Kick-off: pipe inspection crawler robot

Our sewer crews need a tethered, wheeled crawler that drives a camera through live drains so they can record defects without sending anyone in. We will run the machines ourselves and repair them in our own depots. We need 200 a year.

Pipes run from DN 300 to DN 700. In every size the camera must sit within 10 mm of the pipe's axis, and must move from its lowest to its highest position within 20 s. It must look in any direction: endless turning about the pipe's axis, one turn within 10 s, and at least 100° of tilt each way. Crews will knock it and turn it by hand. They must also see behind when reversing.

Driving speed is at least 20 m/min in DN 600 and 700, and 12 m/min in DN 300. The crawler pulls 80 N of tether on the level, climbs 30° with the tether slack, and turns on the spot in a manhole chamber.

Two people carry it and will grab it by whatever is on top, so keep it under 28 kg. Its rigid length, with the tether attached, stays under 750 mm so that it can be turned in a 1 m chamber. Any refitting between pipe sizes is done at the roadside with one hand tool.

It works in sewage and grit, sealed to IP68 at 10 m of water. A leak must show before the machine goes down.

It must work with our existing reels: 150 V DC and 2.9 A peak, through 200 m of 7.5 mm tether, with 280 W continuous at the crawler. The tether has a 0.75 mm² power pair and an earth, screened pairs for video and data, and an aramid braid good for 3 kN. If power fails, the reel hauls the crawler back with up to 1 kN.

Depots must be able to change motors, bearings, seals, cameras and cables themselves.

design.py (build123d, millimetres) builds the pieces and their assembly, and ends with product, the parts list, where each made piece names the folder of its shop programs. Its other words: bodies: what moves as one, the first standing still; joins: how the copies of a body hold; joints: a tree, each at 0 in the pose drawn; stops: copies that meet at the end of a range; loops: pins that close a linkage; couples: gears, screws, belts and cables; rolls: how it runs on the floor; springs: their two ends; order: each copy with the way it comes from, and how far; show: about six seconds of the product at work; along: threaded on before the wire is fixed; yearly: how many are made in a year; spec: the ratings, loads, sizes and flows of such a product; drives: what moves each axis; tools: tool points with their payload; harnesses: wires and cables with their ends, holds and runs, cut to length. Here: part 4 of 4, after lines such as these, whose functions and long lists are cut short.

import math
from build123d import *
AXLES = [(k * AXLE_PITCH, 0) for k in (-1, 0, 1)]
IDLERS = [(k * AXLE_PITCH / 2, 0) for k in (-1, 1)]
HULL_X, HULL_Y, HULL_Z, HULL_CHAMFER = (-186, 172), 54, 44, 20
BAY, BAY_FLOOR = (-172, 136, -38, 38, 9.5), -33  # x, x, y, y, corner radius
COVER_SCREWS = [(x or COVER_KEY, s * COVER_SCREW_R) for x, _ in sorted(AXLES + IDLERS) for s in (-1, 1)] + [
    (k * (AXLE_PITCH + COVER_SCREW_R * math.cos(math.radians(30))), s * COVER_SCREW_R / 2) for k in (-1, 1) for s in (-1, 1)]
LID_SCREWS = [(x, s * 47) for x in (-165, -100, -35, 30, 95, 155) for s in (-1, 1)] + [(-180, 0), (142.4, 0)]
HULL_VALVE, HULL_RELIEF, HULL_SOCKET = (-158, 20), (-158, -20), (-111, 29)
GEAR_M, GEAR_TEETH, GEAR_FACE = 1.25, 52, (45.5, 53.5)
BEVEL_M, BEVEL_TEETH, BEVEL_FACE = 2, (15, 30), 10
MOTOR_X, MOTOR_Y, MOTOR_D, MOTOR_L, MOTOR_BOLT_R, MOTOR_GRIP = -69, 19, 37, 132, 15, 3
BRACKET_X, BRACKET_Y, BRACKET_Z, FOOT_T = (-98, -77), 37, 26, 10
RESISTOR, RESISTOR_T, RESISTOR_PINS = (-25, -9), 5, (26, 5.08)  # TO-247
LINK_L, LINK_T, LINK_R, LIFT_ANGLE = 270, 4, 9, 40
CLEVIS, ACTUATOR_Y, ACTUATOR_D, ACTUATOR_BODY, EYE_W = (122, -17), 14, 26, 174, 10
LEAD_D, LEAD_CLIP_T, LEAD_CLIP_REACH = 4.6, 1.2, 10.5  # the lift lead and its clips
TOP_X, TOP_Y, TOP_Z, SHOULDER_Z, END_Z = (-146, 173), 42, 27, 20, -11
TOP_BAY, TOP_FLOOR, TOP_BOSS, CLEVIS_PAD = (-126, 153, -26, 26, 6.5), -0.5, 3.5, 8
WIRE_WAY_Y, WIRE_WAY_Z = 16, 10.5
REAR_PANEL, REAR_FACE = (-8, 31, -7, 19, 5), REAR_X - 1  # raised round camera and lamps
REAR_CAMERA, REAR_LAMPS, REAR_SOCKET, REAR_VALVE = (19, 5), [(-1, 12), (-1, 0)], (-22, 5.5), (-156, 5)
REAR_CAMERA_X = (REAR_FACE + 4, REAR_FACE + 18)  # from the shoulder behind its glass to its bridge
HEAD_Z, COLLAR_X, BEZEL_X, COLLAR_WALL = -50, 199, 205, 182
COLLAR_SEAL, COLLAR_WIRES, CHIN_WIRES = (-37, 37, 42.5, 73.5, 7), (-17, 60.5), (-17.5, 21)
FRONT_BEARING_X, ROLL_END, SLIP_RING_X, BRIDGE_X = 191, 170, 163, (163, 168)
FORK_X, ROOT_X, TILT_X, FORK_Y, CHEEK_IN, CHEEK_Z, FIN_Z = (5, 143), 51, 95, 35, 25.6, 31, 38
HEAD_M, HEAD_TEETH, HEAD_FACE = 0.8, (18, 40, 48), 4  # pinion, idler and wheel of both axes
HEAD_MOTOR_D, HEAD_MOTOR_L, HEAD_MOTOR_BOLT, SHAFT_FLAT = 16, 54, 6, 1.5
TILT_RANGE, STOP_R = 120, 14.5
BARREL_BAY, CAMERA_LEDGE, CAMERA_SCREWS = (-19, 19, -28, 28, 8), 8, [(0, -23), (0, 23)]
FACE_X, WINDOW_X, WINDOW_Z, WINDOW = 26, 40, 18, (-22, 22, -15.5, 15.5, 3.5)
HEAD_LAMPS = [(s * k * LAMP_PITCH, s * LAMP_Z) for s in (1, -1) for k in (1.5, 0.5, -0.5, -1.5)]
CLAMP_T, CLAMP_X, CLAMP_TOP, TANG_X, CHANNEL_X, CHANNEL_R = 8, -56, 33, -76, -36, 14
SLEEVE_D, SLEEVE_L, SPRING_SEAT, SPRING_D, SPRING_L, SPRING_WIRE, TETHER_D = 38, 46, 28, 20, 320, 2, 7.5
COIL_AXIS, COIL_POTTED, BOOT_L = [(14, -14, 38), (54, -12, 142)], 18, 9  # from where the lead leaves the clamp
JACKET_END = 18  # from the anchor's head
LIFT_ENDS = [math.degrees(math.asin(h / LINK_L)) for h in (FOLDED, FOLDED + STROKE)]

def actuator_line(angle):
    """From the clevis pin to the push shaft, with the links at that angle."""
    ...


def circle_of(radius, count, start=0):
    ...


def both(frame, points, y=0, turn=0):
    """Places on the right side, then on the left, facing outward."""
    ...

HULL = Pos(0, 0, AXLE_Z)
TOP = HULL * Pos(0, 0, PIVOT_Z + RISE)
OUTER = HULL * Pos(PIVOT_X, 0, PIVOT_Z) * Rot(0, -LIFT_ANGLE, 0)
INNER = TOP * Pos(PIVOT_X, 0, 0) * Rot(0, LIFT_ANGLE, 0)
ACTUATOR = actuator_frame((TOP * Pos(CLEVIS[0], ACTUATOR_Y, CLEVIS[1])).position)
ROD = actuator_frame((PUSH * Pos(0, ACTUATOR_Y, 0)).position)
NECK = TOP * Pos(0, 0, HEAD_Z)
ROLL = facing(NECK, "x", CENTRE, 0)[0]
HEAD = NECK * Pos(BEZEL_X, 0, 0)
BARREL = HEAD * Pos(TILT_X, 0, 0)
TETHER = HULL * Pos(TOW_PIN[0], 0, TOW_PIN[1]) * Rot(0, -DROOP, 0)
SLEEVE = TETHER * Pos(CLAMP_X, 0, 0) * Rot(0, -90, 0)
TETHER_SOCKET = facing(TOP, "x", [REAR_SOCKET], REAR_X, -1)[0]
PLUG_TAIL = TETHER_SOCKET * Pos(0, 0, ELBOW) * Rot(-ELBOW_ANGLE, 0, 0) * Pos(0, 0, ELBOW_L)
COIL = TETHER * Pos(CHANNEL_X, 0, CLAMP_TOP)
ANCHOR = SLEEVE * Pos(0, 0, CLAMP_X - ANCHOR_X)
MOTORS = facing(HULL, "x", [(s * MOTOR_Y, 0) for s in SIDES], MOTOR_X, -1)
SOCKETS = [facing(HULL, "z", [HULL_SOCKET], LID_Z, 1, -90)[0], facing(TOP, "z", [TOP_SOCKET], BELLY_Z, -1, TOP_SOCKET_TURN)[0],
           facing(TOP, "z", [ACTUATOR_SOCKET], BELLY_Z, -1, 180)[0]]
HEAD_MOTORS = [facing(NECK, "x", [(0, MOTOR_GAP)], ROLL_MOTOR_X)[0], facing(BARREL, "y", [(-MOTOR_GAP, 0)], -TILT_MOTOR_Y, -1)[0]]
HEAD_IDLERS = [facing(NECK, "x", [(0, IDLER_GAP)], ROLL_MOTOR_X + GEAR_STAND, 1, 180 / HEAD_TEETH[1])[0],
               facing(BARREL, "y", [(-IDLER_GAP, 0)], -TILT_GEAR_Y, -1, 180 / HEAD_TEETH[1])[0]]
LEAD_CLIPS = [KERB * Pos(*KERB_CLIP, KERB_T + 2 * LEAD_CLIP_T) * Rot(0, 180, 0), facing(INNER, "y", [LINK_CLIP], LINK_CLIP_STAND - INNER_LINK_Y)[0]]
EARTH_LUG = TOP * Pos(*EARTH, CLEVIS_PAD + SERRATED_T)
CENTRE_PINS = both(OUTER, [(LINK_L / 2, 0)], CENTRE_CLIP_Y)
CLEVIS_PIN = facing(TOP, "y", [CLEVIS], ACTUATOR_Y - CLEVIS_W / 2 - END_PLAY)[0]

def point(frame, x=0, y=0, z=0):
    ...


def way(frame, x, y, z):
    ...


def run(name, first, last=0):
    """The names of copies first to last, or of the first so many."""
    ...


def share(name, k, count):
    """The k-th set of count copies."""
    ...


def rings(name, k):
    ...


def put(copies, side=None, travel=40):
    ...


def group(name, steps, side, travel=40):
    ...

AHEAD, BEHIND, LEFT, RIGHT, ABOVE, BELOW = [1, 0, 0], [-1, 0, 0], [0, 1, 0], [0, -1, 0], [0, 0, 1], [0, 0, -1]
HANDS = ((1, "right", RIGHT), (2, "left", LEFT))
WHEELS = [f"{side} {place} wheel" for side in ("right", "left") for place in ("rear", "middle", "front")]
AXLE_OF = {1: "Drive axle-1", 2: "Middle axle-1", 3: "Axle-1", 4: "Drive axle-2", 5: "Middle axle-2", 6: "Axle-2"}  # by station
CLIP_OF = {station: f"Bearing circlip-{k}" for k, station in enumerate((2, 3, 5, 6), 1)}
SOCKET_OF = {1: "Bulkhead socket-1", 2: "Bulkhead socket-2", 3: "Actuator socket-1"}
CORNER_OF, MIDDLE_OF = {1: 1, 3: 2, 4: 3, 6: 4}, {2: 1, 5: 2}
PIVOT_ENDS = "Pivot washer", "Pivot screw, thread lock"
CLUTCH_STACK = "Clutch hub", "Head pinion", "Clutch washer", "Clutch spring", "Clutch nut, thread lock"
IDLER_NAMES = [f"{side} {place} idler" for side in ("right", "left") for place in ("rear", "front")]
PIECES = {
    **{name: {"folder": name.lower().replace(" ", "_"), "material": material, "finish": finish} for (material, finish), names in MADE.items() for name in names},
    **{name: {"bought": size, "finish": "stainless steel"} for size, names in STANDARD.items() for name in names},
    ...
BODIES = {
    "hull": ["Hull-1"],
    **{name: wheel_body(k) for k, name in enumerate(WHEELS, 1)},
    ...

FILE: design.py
JOINS = [  # inner rings are a light transition fit on journals of their own size
    *[[*pair, "press"] for k, axle in AXLE_OF.items() for pair in (
        (rings("Hull", k)[0], axle), (rings("Cover", k)[0], axle), (f"Axle seal-{k}", f"Gear cover-{(k + 2) // 3}"))],
    *[join for k in range(1, 5) for join in (
        [f"Idler pin-{k}", "Hull-1", "press"], [f"Idler bush-{k}", f"Idler gear-{k}", "press"], [f"Inner tyre-{k}", f"Inner hub-{k}", "overmould"],
        [rings("Pinion", k)[0], f"Bevel pinion-{(k + 1) // 2}", "press"])],
    *[join for k in (1, 2) for join in (
        [f"Middle tyre-{k}", f"Middle hub-{k}", "overmould"], [f"Bezel dowel-{k}", "Collar-1", "press"],
        [f"Pull dowel-{k}", "Hull-1", "press"], [f"Bracket dowel-{k}", "Motor bracket-1", "press"], [f"Kerb dowel-{k}", "Lead kerb-1", "press"],
        ["Rear shaft-1", f"Outer link-{k}", "press"], [f"Front stub pin-{k}", f"Outer link-{k}", "press"],
        ["Front shaft-1", f"Inner link-{k}", "press"], [f"Pivot bush-{k}", f"Inner link-{k}", "press"], ["Push shaft-1", f"Inner link-{k}", "press"],
        [f"Centre bush-{k}", f"Inner link-{k}", "press"], [rings("Roll", k)[0], "Roll shaft-1", "press"], [f"Tilt seal-{k}", "Fork-1", "press"],
        [f"Clutch hub-{k}", f"Head motor shaft-{k}", "glue"],  # retaining compound; the flat drives
        [f"Rear lamp-{k}", "Rear block-1", "glue"], [f"Lamp cover-{k}", "Camera bezel-1", "glue"], [f"Laser-{k}", "Head lamp board-1", "solder"])],
    *[[f"Port glass-{k}", "Collar bezel-1", "glue"] for k in range(1, 7)],  # glasses and lamp covers are bedded in elastic adhesive
    ["Port glass-7", "Rear block-1", "glue"], ["Window-1", "Camera bezel-1", "glue"],
    ["Slip ring-1", "Slip ring bridge-1", "glue"], ["Slip ring rotor-1", "Roll shaft-1", "glue"],  # two dabs of silicone: the rotor floats, and air reaches the head
    ["Bend guard-1", "Tether sleeve-1", "glue"], ["Bend guard liner-1", "Tether sleeve-1", "glue"],  # potted in polyurethane
    [rings("Roll", 1)[1], "Collar-1", "press"], [rings("Roll", 2)[1], "Collar bezel-1", "press"], ["Roll seal-1", "Collar bezel-1", "press"],
    ["Head idler pin-1", "Collar-1", "press"], ["Head idler pin-2", "Fork-1", "press"], ["Tilt stop pin-1", "Tilt gear-1", "press"],
    ["Drive trunnion-1", "Camera barrel-1", "press"], ["Wire trunnion-1", "Camera barrel-1", "press"],
    ["Anchor potting-1", "Tether anchor-1", "glue"], ["Splice potting-1", "Tether anchor-1", "glue"],
    ["Coiled lead-1", "Splice potting-1", "glue"], ["Lead boot-1", "Right tether clamp-1", "glue"],
    ["Inlet capacitor-1", "Capacitor cup-1", "glue"], ["Capacitor cup-1", "Upper housing-1", "glue"], ["Home magnet-1", "Camera barrel-1", "glue"],
    *[[copy, "Camera bezel-1", "glue"] for copy in run("Lamp reflector", len(HEAD_LAMPS))],
    ["Inlet board-1", "Converter-1", "solder"], ["Inlet capacitor-1", "Inlet board-1", "solder"]]


def hinge(name, on, frame, axis=LEFT, moves=None, **more):
    return {"name": name, "type": "hinge", "on": on, "moves": moves or name, "at": point(frame), "axis": axis, **more}


LIFT_RANGE = [round(actuator_line(a).length - actuator_line(LIFT_ANGLE).length, 2) for a in LIFT_ENDS]
JOINTS = [
    *[hinge(name, "hull", place) for name, place in zip(WHEELS, both(HULL, AXLES, HULL_Y))],
    *[hinge(name, "hull", place) for name, place in zip(IDLER_NAMES, both(HULL, IDLERS, sum(GEAR_FACE) / 2))],
    *[hinge(f"{side} motor shaft", "hull", MOTORS[k - 1], AHEAD) for k, side, _ in HANDS],
    hinge("lower pivot", "hull", OUTER, moves="outer links"),
    hinge("scissor", "outer links", OUTER * Pos(LINK_L / 2, 0, 0), moves="inner links"),
    hinge("upper pivot", "inner links", INNER, moves="upper housing"),
    hinge("clevis", "upper housing", ACTUATOR, moves="actuator"),
    {"name": "lift", "type": "slide", "on": "actuator", "moves": "actuator rod", "at": point(ACTUATOR, 0, 0, ACTUATOR_BODY), "axis": way(ACTUATOR, 0, 0, 1), "range": LIFT_RANGE},
    hinge("head roll", "upper housing", HEAD, AHEAD, "fork"),
    hinge("roll idler", "upper housing", HEAD_IDLERS[0], AHEAD),
    hinge("roll motor shaft", "upper housing", HEAD_MOTORS[0], AHEAD),
    hinge("head tilt", "fork", BARREL, moves="camera", range=[-TILT_RANGE, TILT_RANGE]),
    hinge("tilt idler", "fork", HEAD_IDLERS[1]),
    hinge("tilt motor shaft", "fork", HEAD_MOTORS[1])]


def mesh(follows, drive, ratio, *between):
    return {"follows": follows, "drive": drive, "ratio": ratio, "between": list(between)}


def side_gears(k, side, out):
    (rear, middle, front), (first, second) = share("Axle gear", k, 3), share("Idler gear", k, 2)
    train = [("rear wheel", rear), ("rear idler", first), ("middle wheel", middle), ("front idler", second), ("front wheel", front)]
    return [mesh(f"{side} motor shaft", f"{side} rear wheel", -out[1] * BEVEL_TEETH[1] / BEVEL_TEETH[0], f"Bevel pinion-{k}", f"Bevel wheel-{k}"),
            *[mesh(f"{side} {b}", f"{side} {a}", -1, gear_b, gear_a) for (a, gear_a), (b, gear_b) in zip(train, train[1:])]]


COUPLES = [*[couple for hand in HANDS for couple in side_gears(*hand)],
           *[couple for k, axis in enumerate(("roll", "tilt"), 1) for couple in (
               mesh(f"{axis} idler", f"head {axis}", -HEAD_TEETH[2] / HEAD_TEETH[1], f"Head idler gear-{k}", f"{axis.title()} gear-1"),
               mesh(f"{axis} motor shaft", f"{axis} idler", -HEAD_TEETH[1] / HEAD_TEETH[0], f"Head pinion-{k}", f"Head idler gear-{k}"))]]


def gear_side_steps(k, side, out):
    inward, steps = [-v for v in out], [put(share("Idler pin", k, 2), out)]
    for n in range(3 * k - 2, 3 * k + 1):
        clip = [put(CLIP_OF[n], inward)] if n in CLIP_OF else []
        spacer = [put(f"Axle spacer-{CORNER_OF[n]}", inward, 70)] if n in CORNER_OF else []
        steps += group(f"axle {n}", [put(AXLE_OF[n]), put(rings("Cover", n), inward, 70), *spacer, put(f"Axle gear-{n}", inward), put(rings("Hull", n), inward), *clip], out, 50)
    for n in (2 * k - 1, 2 * k):
        steps += group(f"idler {n}", [put(f"Idler gear-{n}"), put(f"Idler bush-{n}", out)], out)
    return steps + [
        {"put": [f"Bevel wheel-{k}"], "path": [[0, 20 * inward[1], 0], [0, 0, 90]]}, put(f"Gear circlip-{k}", inward, 12),
        put(f"Gear cover O-ring-{k}", out), put(f"Gear cover-{k}", out, 60), put(share("Gear cover screw", k, len(COVER_SCREWS)), out), put(share("Axle seal", k, 3), out)]


def wheel_steps(k):
    out = RIGHT if k <= 3 else LEFT
    kind, n = ("Middle", MIDDLE_OF[k]) if k in MIDDLE_OF else ("Inner", CORNER_OF[k])
    # The tyre is moulded onto its hub, not pushed on
    steps = group(f"small wheel {k}", [put(f"{kind} hub-{n}"), put(f"{kind} tyre-{n}", out), put(f"Wheel flange-{k}", [-v for v in out]), put(share("Hub screw", k, 4), out)], out)
    if k in MIDDLE_OF:
        return steps + [put(f"Wheel washer-{4 + n}", out), put(f"Middle wheel screw-{n}", out)]
    large = [put(f"Rim-{n}"), {"put": [f"Tyre valve-{n}"], "path": [[0, 0, 10 * out[1]], [0, 40 * out[1], 0]]}, put(f"Tyre-{n}", out, 90),
             put(f"Wheel extension-{n}", [-v for v in out], 60), put(f"Spoked flange-{n}", out, 50), put(share("Rim screw", n, 4), out, 60)]
    return steps + group(f"large wheel {n}", large, out) + [put(f"Wheel washer-{n}", out, 80), put(f"Wheel screw-{n}", out, 100)]


def pinion_steps(k):
    """The pinion is pressed in against a sleeve on the front inner ring."""
    return [put(rings("Pinion", 2 * k - 1), AHEAD), put(f"Pinion spacer-{k}", AHEAD), put(rings("Pinion", 2 * k), AHEAD),
            put(f"Bevel pinion-{k}", BEHIND, 70), put(f"Pinion circlip-{k}", AHEAD)]


def inner_link_steps(k, out):
    return [put(f"Inner link-{k}"), put([f"Centre bush-{k}", f"Pivot bush-{k}"], out)]


def clutch_steps(k, out):
    hub, *others = (f"{name}-{k}" for name in CLUTCH_STACK)
    return group(f"clutch {k}", [put(hub), *[put(copy, [-v for v in out]) for copy in others]], out)


SCISSOR_STEPS = [
    *inner_link_steps(1, RIGHT), put(["Front shaft-1", "Push shaft-1"], LEFT), put("Long spacer-1", LEFT, 80),
    put(["Lift actuator-1", "Lift actuator rod-1"], LEFT, 60), put("Short spacer-1", LEFT), *group("left inner link", inner_link_steps(2, LEFT), LEFT),
    *group("right outer link", [put("Outer link-1"), put(["Rear shaft-1", "Front stub pin-1"], LEFT)], RIGHT, 100),
    *group("left outer link", [put("Outer link-2"), put("Front stub pin-2", RIGHT)], LEFT),
    *[step for k, _, out in HANDS for step in (put(f"Centre pin-{k}", out), put(f"Pin clip-{k}", way(CENTRE_PINS[k - 1], *LEFT)),
                                               put(share("Short roller", k, 2) + [f"Long roller-{k}"], out))]]
HEAD_STEPS = [
    put("Fork-1"), put(["Head motor-2", "Head motor shaft-2"], LEFT, 90), put(run("Head motor screw", 3, 4), RIGHT),
    *group("barrel", [put("Camera barrel-1"), put("Home magnet-1", LEFT), put("Zoom camera-1", AHEAD, 60), put(run("Camera screw", 2), AHEAD)], AHEAD, 100),
    *[step for (k, _, out), trunnion in zip(HANDS, ("Drive trunnion-1", "Wire trunnion-1")) for step in (
        put(trunnion, out), put(f"Tilt seal-{k}", out), put(f"Seal retainer-{k}", out), put(rings("Tilt", k), out))],
    put("Bearing circlip-5", LEFT), *group("tilt gear", [put("Tilt gear-1"), put("Tilt stop pin-1", RIGHT)], RIGHT), put("Tilt gear screw, thread lock-1", RIGHT),
    *clutch_steps(2, RIGHT), put("Head idler gear-2", RIGHT), put("Head idler pin-2", RIGHT),
    put("Head board-1", LEFT), put(run("Board screw", 7, 8), LEFT), put("Barrel O-ring-1", AHEAD),
    *group("camera face", [put("Camera bezel-1"), *[put(run("Lamp reflector", len(HEAD_LAMPS))[k::2], AHEAD) for k in (0, 1)], put(["Window-1", *run("Lamp cover", 2)], AHEAD),
                           *group("head lamps", [put("Head lamp board-1"), put(run("Laser", 2), AHEAD)], BEHIND), put(run("Lamp board screw", 5, 8), BEHIND)], AHEAD),
    put(run("Bezel screw", 10, 13), AHEAD)]
NECK_STEPS = [
    put("Roll shaft-1"), put("Neck O-ring-1", AHEAD),
    *group("collar face", [put("Collar bezel-1"), put(rings("Roll", 2), AHEAD), put("Roll seal-1", AHEAD), put(run("Port glass", 6), AHEAD),
                           put("Collar lamp board-1", BEHIND), put(run("Lamp board screw", 4), BEHIND)], BEHIND, 50),
    {"put": ["Roll key-1"], "path": [[0, 0, 2.5], [-30, 0, 0]]}, put("Roll gear-1", BEHIND)]
TOP_STEPS = [
    put("Upper housing-1"), put("Bulkhead socket-2", BELOW), {"put": ["Lead plug-2"], "path": [[10 * v for v in way(SOCKETS[1], *AHEAD)], [0, 0, -30]]},
    put("Capacitor cup-1", BEHIND), {"put": ["Inlet capacitor-1"], "path": [[25, 0, 0], [0, 0, 40]]},
    put("Converter-1", ABOVE), put(run("Converter screw", 4), ABOVE), put("Inlet board-1", ABOVE),
    put("Main board-1", ABOVE), put(run("Board screw", 6), ABOVE),
    *group("rear block", [put("Rear block-1"), put("Port glass-7", BEHIND), put(["Rear camera-1", *run("Rear lamp", 2)], AHEAD),
                           put("Camera bridge-1", AHEAD), put(run("Bridge screw", 3, 4), AHEAD), put("Fill valve-2", LEFT),
                          put("Tether socket-1", BEHIND), put("Rear block O-ring-1", AHEAD)], BEHIND),
    put(run("Bonding washer", 4), BEHIND), put(run("Rear block screw", 4), BEHIND), put("Tether plug-1", BEHIND),
    *[put(f"Earth {name}-1", ABOVE) for name in ("washer", "lug", "screw")],
    *group("collar", [put("Collar-1"), put(rings("Roll", 1), BEHIND), put(["Head motor-1", "Head motor shaft-1"], BEHIND), put(run("Head motor screw", 2), AHEAD),
                      *clutch_steps(1, AHEAD), put("Head idler gear-1", AHEAD), put(["Head idler pin-1", *run("Bezel dowel", 2)], AHEAD), put("Collar O-ring-1", BEHIND)], AHEAD, 60),
    put(run("Collar screw", 4), AHEAD), put("Bezel O-ring-1", AHEAD), *group("neck", NECK_STEPS, AHEAD), put(run("Bezel screw", 9), AHEAD), put("Roll circlip-1", BEHIND),
    *group("slip ring", [put("Slip ring bridge-1"), put(["Slip ring-1", "Slip ring rotor-1"], BEHIND)], BEHIND), put(run("Bridge screw", 2), BEHIND),
    *group("chin", [put("Chin cap-1"), put("Chin O-ring-1", AHEAD)], BEHIND, 12), put(run("Chin screw", 4), BEHIND, 30), put("Actuator socket-1", BELOW),
    {"put": ["Actuator plug-1"], "path": [[-10, 0, 0], [0, 0, -90]]}, put("Clevis-1", LEFT), put(run("Clevis screw", 2), BELOW),
    *group("head", HEAD_STEPS, AHEAD), put("Neck screw-1", BELOW), put("Neck screw-2", ABOVE),
    *[step for k, _, out in HANDS for step in (put(f"Cheek O-ring-{k}", out), put(f"Cheek cover-{k}", out), put(share("Cheek screw", k, 6), out))],
    *group("top lid", [put("Top lid-1"), put("Relief valve-1", ABOVE), put("Top lid O-ring-1", BELOW)], ABOVE), put(run("Top lid screw", 8), ABOVE)]
ORDER = [
    put("Hull-1"), *[step for hand in HANDS for step in gear_side_steps(*hand)],
    put("Brake resistor-1", ABOVE, 90), put("Resistor screw-1", ABOVE, 90),
    put(run("Board spacer", 4), ABOVE, 90), put("Drive board-1", ABOVE, 90), put(run("Drive board screw", 4), ABOVE, 90),
    {"group": "motors", "steps": [
        put("Motor bracket-1"), put(run("Bracket dowel", 2), AHEAD), *pinion_steps(1), *pinion_steps(2),
        *group("motor plate", [put("Motor plate-1"), *[put([f"Drive motor-{k}", f"Drive motor shaft-{k}"], AHEAD) for k in (1, 2)], put(run("Motor screw", 12), BEHIND)], AHEAD),
        put(run("Bracket screw", 5, 8), AHEAD, 160)]},
    {"put": ["@motors"], "path": [[10, 0, 0], [0, 0, 90]]}, put(run("Pull dowel", 2), ABOVE, 90), put(run("Bracket screw", 4), ABOVE, 90), put("Hull O-ring-1", ABOVE),
    *group("hull lid", [put("Hull lid-1"), put(["Fill valve-1", "Relief valve-2"], ABOVE), put("Bulkhead socket-1", ABOVE), put("Lead plug-1", RIGHT),
                        *group("kerb", [put("Lead kerb-1"), put(run("Kerb dowel", 2), ABOVE)], ABOVE), put(run("Sealing screw", 2), BELOW)], ABOVE, 50),
    put(run("Hull lid screw", len(LID_SCREWS)), ABOVE), put("Front guard-1", AHEAD), put(run("Guard screw", 2), ABOVE, 80),
    put("Tail block-1", BEHIND), put(run("Tail screw", 4), BEHIND, 60), put("Right rail-1", ABOVE), put(run("Rail screw", 4), ABOVE),
    {"group": "scissor", "steps": SCISSOR_STEPS}, {"put": ["@scissor"], "path": [[0, 4, 0], [0, 0, 60]]},
    {"put": ["Left rail-1"], "path": [[0, 4, 0], [0, 0, 60]]}, put(run("Rail screw", 5, 8), ABOVE),
    *group("upper housing", TOP_STEPS, ABOVE, 100), *[put(f"Rear stub pin-{k}", out) for k, _, out in HANDS],
    put("Clevis pin-1", LEFT, 60), put("Pin clip-3", way(CLEVIS_PIN, *LEFT), 20),
    put("Lead clip-1", ABOVE, 20), put("Kerb clip screw, thread lock-1", ABOVE, 20),
    *[{"put": [copy], "path": [[0, 12, 0], [0, 0, -25], [0, -60, 0]]} for copy in ("Lead clip spacer-1", "Lead clip-2", "Lead clip screw, thread lock-1")],
    *[step for k, _, out in HANDS for step in (
        put(f"Upper rail-{k}", out), put(run("Upper rail screw", 2 * k - 1, 4 * k - 2), out),
        *[put(share(name, k, 2) + share(name, k + 2, 2), out) for name in PIVOT_ENDS])],
    put("Plug guard-1", RIGHT), put(run("Plug guard screw", 2), RIGHT),
    *group("tether plug", [put(["Tether anchor-1", "Coiled lead-1"]), *[{"put": [f"{name} potting-1"], "in_place": "poured"} for name in ("Anchor", "Splice")],
                           put("Right tether clamp-1", RIGHT), put("Left tether clamp-1", LEFT), put(run("Clamp screw", 4), LEFT),
                           {"put": ["Lead boot-1"], "along": "Coiled lead-1"},
                           put("Tether sleeve-1", way(SLEEVE, 0, 0, 1)), put("Sleeve screw-1", LEFT), put("Bend guard-1", way(SLEEVE, 0, 0, 1)),
                           put("Bend guard liner-1", way(SLEEVE, 0, 0, 1), 180)], BEHIND),
    put("Tow pin-1", RIGHT, 70), put("Lock plunger-1", ABOVE),
    *[step for k in (2, 1, 3, 5, 4, 6) for step in wheel_steps(k)]]

# Rails
#   150 V DC, 2.9 A at the drives' peak: isolated, and fused at 4 A in the reel, whose stop button cuts it. 200 m of 0.75 mm2 then leave 120 V.
#     It goes no further than the inlet board (surge diodes, choke, 68 uF) in the upper housing, which has its own earth core back to the reel's insulation monitor.
#     The socket's leads end in two plugs and the earth lug, so that the rear block comes off without an iron.
#   48 V, 5.2 A, and 6.5 A or 311 W at the peak: from the 400 W Converter, fused at 8 A on the main board.
#     Branch fuses: 5 A for the hull (4.8 A at the peak; 0.5 mm2, 8 A plugs), 0.75 A for each lamp driver with its wires.
#   12 V, 3 A: regulator on the main board, for lift and roll; branch fuses of 1 A for the head and 0.5 A for the rear block.
#   3.3 V: a regulator beside each controller, which limits itself at 0.4 A.
# Loads
#   Drive motors, 1.7 A each, limited to 2.4 both ways, and their encoders: MOSFET bridges on the drive board, which the lift lead feeds; Right and Left motor.
#     What they return downhill or under the reel's pull goes into the Brake resistor, 62 W at 54 V: a chopper on the drive board.
#   Lift actuator, 1.3 A, limited to 1.36, and its potentiometer: DRV8871 on the main board; Actuator lead and Actuator inlet.
#   Roll motor, 0.25 A, limited to 0.36, and its encoder: DRV8871 on the main board; Roll motor.
#   Tilt motor, 0.25 A, limited to 0.36, and its encoder: DRV8871 on the head board, which the slip ring feeds; Tilt motor.
#     Both pinions slip at 1.47 N m on the axis. After a slip, roll finds its zero from gravity, and tilt from a Hall sensor on the head board.
#   Collar lamps, 1 A, and head lamps, 0.7 A: current sources on the main board; Collar lamps, and Head lamps with the lasers.
#     A thermistor on each lamp board dims its lamps; the barrel is kept at 50 C, which in still air of 25 C leaves 60% of the light.
#   Zoom camera: Camera. Rear camera and lamps: Rear block. Tilt and pressure sensors sit on the boards, which share a CAN bus.
#   The video leaves through a line driver on the main board and a screened twisted pair of 100 ohm; the reel equalises it. CAN has a second pair.
#   No holding brakes: the lift's screw locks itself, the gearheads' friction holds the balanced head, and under power the bridges hold the wheels.
#     Without power the drive motors are open, so that the reel can haul the crawler back.
TETHER_CORES = [("+150V", "red 0.75 mm2", 2.9), ("RETURN", "black 0.75 mm2", 2.9), ("VIDEO_P", "yellow 0.25 mm2", 0.02), ("VIDEO_N", "green 0.25 mm2", 0.02),
                ("GND", "brown", 0.02), ("CANH", "white", 0.05), ("CANL", "blue", 0.05), ("PE", "green-yellow 0.75 mm2", 0)]  # GND is the drain of both screens
HULL_CORES = [("HULL_48V", "red", 4.8), ("GND", "black", 4.8), ("CANH", "white", 0.05), ("CANL", "blue", 0.05)]
LIFT_CORES = [("LIFT_M1", "red", 1.3), ("LIFT_M2", "black", 1.3), ("+3V3", "orange", 0.01), ("HEIGHT", "white", 0.01), ("GND", "brown", 0.01)]
CAMERA_CORES = [("+12V", "red", 0.3), ("GND", "black", 0.3), ("FRONT_VIDEO", "yellow", 0.02), ("GND", "brown", 0.02), ("CAM_RX", "white", 0.01), ("CAM_TX", "green", 0.01)]
LAMP_CORES = [("LAMP_48V", "orange", 0.7), ("LAMP_K", "grey", 0.7), ("+3V3", "violet", 0.04), ("LASER_K", "blue", 0.04), ("WARMTH", "white", 0.01)]
HEAD_CORES = [("HEAD_12V", "red", 0.65), ("GND", "black", 0.65), *HULL_CORES[2:], *CAMERA_CORES[2:4], *LAMP_CORES[:2]]
COLLAR_CORES = [("AUX_48V", "orange", 1), ("AUX_K", "grey", 1), ("WARMTH", "white", 0.01), ("GND", "black", 0.01)]


def motor_cores(first, second, encoder, amps):
    return [(first, "red", amps), (second, "black", amps), ("+3V3", "orange", 0.02), ("GND", "brown", 0.02), (encoder + "_A", "yellow", 0.01), (encoder + "_B", "green", 0.01)]


def feeding(rail, cores):
    """The first core, a fused branch, becomes that rail of the board at the far end."""
    return [(f"{cores[0][0]}>{rail}", *cores[0][1:]), *cores[1:]]


def header(board, ref, **more):
    return {"board": f"{board} board-1", "ref": ref, **more}


def lead(copy, frame, at, out, by="lead", **more):
    return {"on": copy, "by": by, "at": point(frame, *at), "out": way(frame, *out), **more}


def stud_leads(k):
    return lead(SOCKET_OF[k], SOCKETS[k - 1], (0, 0, -6), BELOW)


def lead_plug(k, plug, cores, **more):
    return lead(SOCKET_OF[k], SOCKETS[k - 1], (21, 0, 7), AHEAD, f"M8 {len(cores)}", drawn=plug, **more)


def through(frame, *points):
    return [point(frame, *p) for p in points]


def stuck(by, copy, frame, at, along, **more):
    return {"by": by, "on": copy, "at": point(frame, *at), "along": along, **more}


def loom(name, after, a, b, via, cores, size, heavy=None, cover=None, **holds):
    """600 V PTFE wires from pin to like pin; those over 1 A take the heavy size."""
    return {"name": name, "after": after, "ends": {"a": a, "b": b}, "holds": holds, "runs": [{"via": ["a", *via, "b"], **({"cover": cover} if cover else {})}],
            "wires": [[net, f"a.{k}", f"b.{k}", f"AWG{heavy if amps > 1 else size} {colour} PTFE", amps] for k, (net, colour, amps) in enumerate(cores, 1)]}


def cable(kind, d, cores, start, end):
    return {"kind": kind, "d": d, "from": start, "to": end, "cores": [[net, str(k), str(k), *rest] for k, (net, *rest) in enumerate(cores, 1)]}


def cord(name, after, a, b, runs, cores, kind, d, **holds):
    return {"name": name, "after": after, "ends": {"a": a, "b": b}, "holds": holds, "runs": runs, "cables": [cable(kind, d, cores, "a", "b")]}


INTO_HOUSING = through(NECK, (COLLAR_WALL, *COLLAR_WIRES), (TOP_BAY[1], *COLLAR_WIRES))
OUT_OF_TRUNNION = through(BARREL, (0, BARREL_BAY[1] + 2, 0), (0, FORK_Y, 0), (-5, 39.5, 0))
HARNESSES = [
    # The tether is laid in before its clamp is shut. Its cores are spliced to the coiled lead's, which run to the like pins of the tether plug; earth has the most slack.
    {"name": "Tether", "after": "Lock plunger-1",
     "ends": {"reel": {"by": "open", "at": [-700, 0, TETHER_D / 2 + 0.1], "out": AHEAD},
              "jacket": {"on": "Tether anchor-1", "by": "strip", "at": point(ANCHOR, 0, 0, JACKET_END + 0.5), "along": way(TETHER, *AHEAD)},
              "coil": lead("Coiled lead-1", COIL, (0, 0, -COIL_POTTED), BELOW, "solder",
                           pins={str(k): point(COIL, *at, -COIL_POTTED) for k, at in enumerate(circle_of(1.7, len(TETHER_CORES)), 1)})},
     "runs": [["reel", 411, *through(SLEEVE, (0, 0, SPRING_SEAT + SPRING_L), (0, 0, SLEEVE_L)), "jacket"],
              ["jacket", 61, *[point(TETHER, CHANNEL_X - CHANNEL_R + u, 0, CHANNEL_R + v) for u, v in circle_of(CHANNEL_R, 12, -90)[:3]], "coil"]],
     "wires": [[net, f"jacket.{k}", f"coil.{k}", f"{size or '0.14 mm2'} {colour} PTFE", amps]
               for k, (net, core, amps) in enumerate(TETHER_CORES, 1) for colour, _, size in [core.partition(" ")]],
     "cables": [cable("8x0.14 orange PUR robot cable, two screened twisted pairs, aramid braid", TETHER_D, TETHER_CORES, "reel", "jacket")]},

    # From the lower pivot the lift lead rises round the push shaft to the right inner link, and follows that to the upper pivot.
    cord("Lift lead", "Clevis pin-1", *[lead_plug(k, f"Lead plug-{k}", HULL_CORES, amps=8) for k in (1, 2)],
         [["a", 36, "lower", 210, point(HULL, -25, -17, 115), "upper", 82, "b"]],
         [(net, f"{colour} {0.5 if amps > 1 else 0.14} mm2", amps) for net, colour, amps in HULL_CORES], "4x0.5 orange PUR robot cable, CAN pair twisted", LEAD_D,
         **{name: {"by": f"Lead clip-{k}", "at": point(place, 0, -LEAD_CLIP_REACH, LEAD_D / 2 + LEAD_CLIP_T), "along": way(place, *BEHIND), "after": f"Lead clip-{k}"}
            for k, (name, place) in enumerate(zip(("lower", "upper"), LEAD_CLIPS), 1)}),
    cord("Actuator lead", "Clevis pin-1", lead("Lift actuator-1", ACTUATOR, (0, 1 - ACTUATOR_D / 2, 48), RIGHT), lead_plug(3, "Actuator plug-1", LIFT_CORES),
         [["a", 61, "b"]], LIFT_CORES, "5x0.14 robot cable", 3.8),
    {"name": "Tether inlet", "after": "Earth screw-1",
     "ends": {"socket": lead("Tether socket-1", TETHER_SOCKET, (0, 0, -9), BELOW), "data": header("Main", "J8"), "in": header("Inlet", "J1"),
              "earth": lead("Earth screw-1", EARTH_LUG, (-12, 0, 1.6), BEHIND, "ring M4", row=ABOVE, drawn="Earth lug-1")},
     "holds": {"wall": stuck("glue", "Upper housing-1", TOP, (-75, TOP_BAY[2] + 1.8, 16), AHEAD)},
     "runs": [{"via": ["socket", 98, *through(TOP, (-136, -18, 8), (-112, -22.5, 9)), "wall"], "cover": "twisted"},
              {"via": ["socket", 68, point(TOP, -136, -WIRE_WAY_Y + 1, 13), "in"], "cover": "sleeve"},
              ["wall", 30, "earth"],
              {"via": ["wall", 97, *through(TOP, (-48, -23, 18), (-22, 0, 20)), "data"], "cover": "twisted"}],
     "wires": [["+150V", "socket.1", "in.3", "AWG22 red PTFE", 2.9], ["RETURN", "socket.2", "in.1", "AWG22 black PTFE", 2.9],
               ["PE", "socket.8", "earth.1", "AWG20 green-yellow PTFE"],
               *[[net, f"socket.{k + 2}", f"data.{k}", f"AWG26 {colour.split()[0]} PTFE", amps] for k, (net, colour, amps) in enumerate(TETHER_CORES[2:7], 1)]]},
    {"name": "Converter outlet", "after": "Board screw-1",  # its wires are soldered into the inlet board on the bench
     "ends": {"out": header("Inlet", "J4", out=[0.9, 0, 0.4]), "board": header("Main", "J1")}, "runs": [["board", 28, "out"]],
     "wires": [[net, f"out.{k}", f"board.{pin}", f"AWG20 {colour} PTFE", 3.25] for k, (net, pin, colour) in enumerate((
         ("VIN", 1, "red"), ("VIN", 4, "red"), ("GND", 2, "black"), ("GND", 5, "black")), 1)]},
    loom("Lift lead outlet", "Board screw-1", stud_leads(2), header("Main", "J2", fitted_in_place=True),
         [60, *through(TOP, (-124, 18, 8), (-114, 22, 6)), "floor", 75, *through(TOP, (-56, 20, 6), (-48, -4, 8))], HULL_CORES, 26, 20,
         floor=stuck("glue", "Upper housing-1", TOP, (-80, 22.5, TOP_BOSS + 1.5), AHEAD)),
    loom("Hull inlet", "Bracket screw-1", stud_leads(1), header("Drive", "J1"), [42, "lid", 130, point(HULL, -25, 15, 30), "tape", 130], feeding("+48V", HULL_CORES), 26, 20, "twisted",
         lid=stuck("glue", "Hull lid-1", HULL, (BRACKET_X[1], HULL_SOCKET[1], HULL_Z - 1.5), AHEAD, after=SOCKET_OF[1]),  # it keeps the slack from the bevel gears
         tape=stuck("tape", "Drive motor-1", HULL, (20, -MOTOR_Y, MOTOR_D / 2 + 1.3), AHEAD)),
    *[loom(f"{side.title()} motor", "Bracket screw-1", lead(f"Drive motor-{k}", MOTORS[k - 1], (0, 0, -MOTOR_L), BELOW), header("Drive", f"J{k + 1}"), [74],
           motor_cores(f"{letter}_MOTOR", f"{letter}2_OUT", letter, 2.4), 26, 22) for (k, side, _), letter in zip(HANDS, "RL")],
    loom("Brake resistor", "Drive board screw-1",
         lead("Brake resistor-1", HULL * Pos(*RESISTOR, BAY_FLOOR), (RESISTOR_PINS[0], 0, RESISTOR_T / 2), AHEAD, "solder", row=LEFT, pitch=2 * RESISTOR_PINS[1]),
         header("Drive", "J4"), [42], [("+48V", "red", 1.15), ("DUMP", "grey", 1.15)], 24, 24),
    loom("Actuator inlet", "Actuator socket-1", stud_leads(3), header("Main", "J4"), [50, point(TOP, 122, -12, 19)], LIFT_CORES, 28, 26),
    loom("Roll motor", "Collar screw-1", lead("Head motor-1", HEAD_MOTORS[0], (0, 0, -HEAD_MOTOR_L), BELOW), header("Main", "J5"), [28],
         motor_cores("ROLL_M1", "ROLL_M2", "ROLL", 0.25), 28),
    loom("Collar lamps", "Roll circlip-1", header("Collar lamp", "J1", after="Collar lamp board-1"), header("Main", "J6"),
         [115, *through(NECK, (193, -36, 38), (191, -24, 55)), *INTO_HOUSING, "wall", 50], COLLAR_CORES, 28,
         wall=stuck("glue", "Upper housing-1", TOP, (124, TOP_BAY[2] + 1.1, 16), BEHIND)),
    loom("Slip ring stator", "Bridge screw-1", lead("Slip ring-1", ROLL, (0, 0, SLIP_RING_X), BELOW), header("Main", "J7", fitted_in_place=True),
         [45, point(NECK, 157, -10, 12), "hole", 115, *through(NECK, (COLLAR_WALL, *CHIN_WIRES), (186, -28, 38), (189, -23, 54)), *INTO_HOUSING, "wall", 45], HEAD_CORES, 30, cover="twisted",
         hole=stuck("glue", "Collar-1", NECK, (TOP_X[1] + 1, CHIN_WIRES[0] - 2.6, CHIN_WIRES[1]), AHEAD), wall=stuck("glue", "Upper housing-1", TOP, (132, TOP_BAY[2] + 1.4, 11), BEHIND)),
    loom("Slip ring rotor", "Neck screw-2", lead("Slip ring rotor-1", ROLL, (0, 0, SLIP_RING_X + 23), ABOVE), header("Head", "J1", fitted_in_place=True),
         [82, *through(HEAD, (16, 0, 0), (22, 18, -7))], feeding("+12V", HEAD_CORES), 30, cover="twisted"),
    loom("Tilt motor", "Board screw-7", lead("Head motor-2", HEAD_MOTORS[1], (0.3 - HEAD_MOTOR_D / 2, 0, 6 - HEAD_MOTOR_L), BEHIND), header("Head", "J2"), [28],
         motor_cores("TILT_M1", "TILT_M2", "TILT", 0.25), 30),
    # The lamps' five-way plug passes the trunnion first; the camera's crimped leads follow, and then get their six-way housing.
    loom("Camera", "Board screw-7", lead("Zoom camera-1", BARREL, (-1, 13, 0), LEFT), header("Head", "J3", fitted_in_place=True), [55, *OUT_OF_TRUNNION], CAMERA_CORES, 30),
    loom("Head lamps", "Board screw-7", header("Head lamp", "J1"), header("Head", "J4"), [79, point(BARREL, -8, 16, 12), *OUT_OF_TRUNNION], LAMP_CORES, 30),
    {"name": "Rear block", "after": "Rear block screw-1",
     "ends": {"board": header("Main", "J3"), "camera": lead("Rear camera-1", TOP, (REAR_CAMERA_X[1], *REAR_CAMERA), AHEAD),
              **{f"lamp{k}": lead(f"Rear lamp-{k}", TOP, (REAR_FACE + 11.5, *at), AHEAD) for k, at in enumerate(REAR_LAMPS, 1)}},
     "holds": {"wall": stuck("glue", "Upper housing-1", TOP, (-40, TOP_BAY[3] - 1.3, 14), AHEAD)},
     "runs": [["board", 52, point(TOP, -14, 23, 18), "wall"], *[["wall", length, *through(TOP, (-112, 23, 11), (-136, WIRE_WAY_Y, WIRE_WAY_Z)), end]
                                                                for end, length in (("camera", 125), ("lamp1", 138), ("lamp2", 140))]],
     "wires": [[net, f"board.{k}", pin, f"AWG30 {colour} PTFE", 0.1] for k, (net, pin, colour) in enumerate((
         ("REAR_12V", "camera.1", "red"), ("GND", "camera.2", "black"), ("REAR_VIDEO", "camera.3", "yellow"),
         *[wire for end in ("lamp1", "lamp2") for wire in (("REAR_12V", end + ".1", "red"), ("REAR_K", end + ".2", "grey"))]), 1)]}]

product = {
    "name": "Pipe inspection crawler robot",
    "yearly": 200,
    "pieces": PIECES,
    "bodies": BODIES,
    "joins": JOINS,
    "joints": JOINTS,
    "stops": [{"joint": "lift", "at": end, "between": [copy, "Right rail-1"]} for end, copy in zip(LIFT_RANGE, ("Upper rail-1", "Long roller-1"))],
    "loops": [{"between": ["hull", "inner links"], "type": "slot", "at": point(INNER, LINK_L), "axis": LEFT, "along": AHEAD},
              {"between": ["upper housing", "outer links"], "type": "slot", "at": point(OUTER, LINK_L), "axis": LEFT, "along": AHEAD},
              {"between": ["actuator rod", "inner links"], "at": point(ROD), "axis": LEFT}],
    "couples": COUPLES,
    "springs": [{"copy": "Coiled lead-1", "from": ["hull", point(COIL)], "to": ["upper housing", point(PLUG_TAIL)]}],
    "rolls": {"along": AHEAD, "wheels": [[WHEELS[k - 1], f"Tyre-{n}"] for k, n in CORNER_OF.items()]},
    "drives": [  # 42 rpm on tyres of 210 is 28 m/min
        *[{"joint": f"{side} rear wheel", "by": [f"Drive motor-{k}", f"Drive motor shaft-{k}"], "rated": 14, "peak": 20, "speed": 255} for k, side, _ in HANDS],
        {"joint": "lift", "by": ["Lift actuator-1", "Lift actuator rod-1"], "rated": 1200, "peak": 1250, "speed": 3},
        *[{"joint": f"head {axis}", "by": [f"Head motor-{k}", f"Head motor shaft-{k}"], "rated": 1, "peak": 1.4, "speed": 45} for k, axis in enumerate(("roll", "tilt"), 1)]],
    "tools": [{"on": "Window-1", "at": point(BARREL, WINDOW_X), "payload_kg": 0}],
    "harnesses": HARNESSES,
    "order": ORDER,
    "show": [{"move": {"lift": LIFT_RANGE[0]}, "seconds": 1.2}, {"light": True, "move": {"roll": 400}, "seconds": 1.5}, {"move": {"lift": LIFT_RANGE[1]}, "seconds": 1.5},
             {"move": {"head tilt": -90}, "seconds": 0.8}, {"move": {"head roll": 360}, "seconds": 2}, {"move": {"head tilt": 0, "lift": 0}, "seconds": 1}],
    "spec": {"grams": 25000, "volts": 150, "watts": 280, "ip": 68, "depth_m": 10, "use": "outdoor, wet"}}
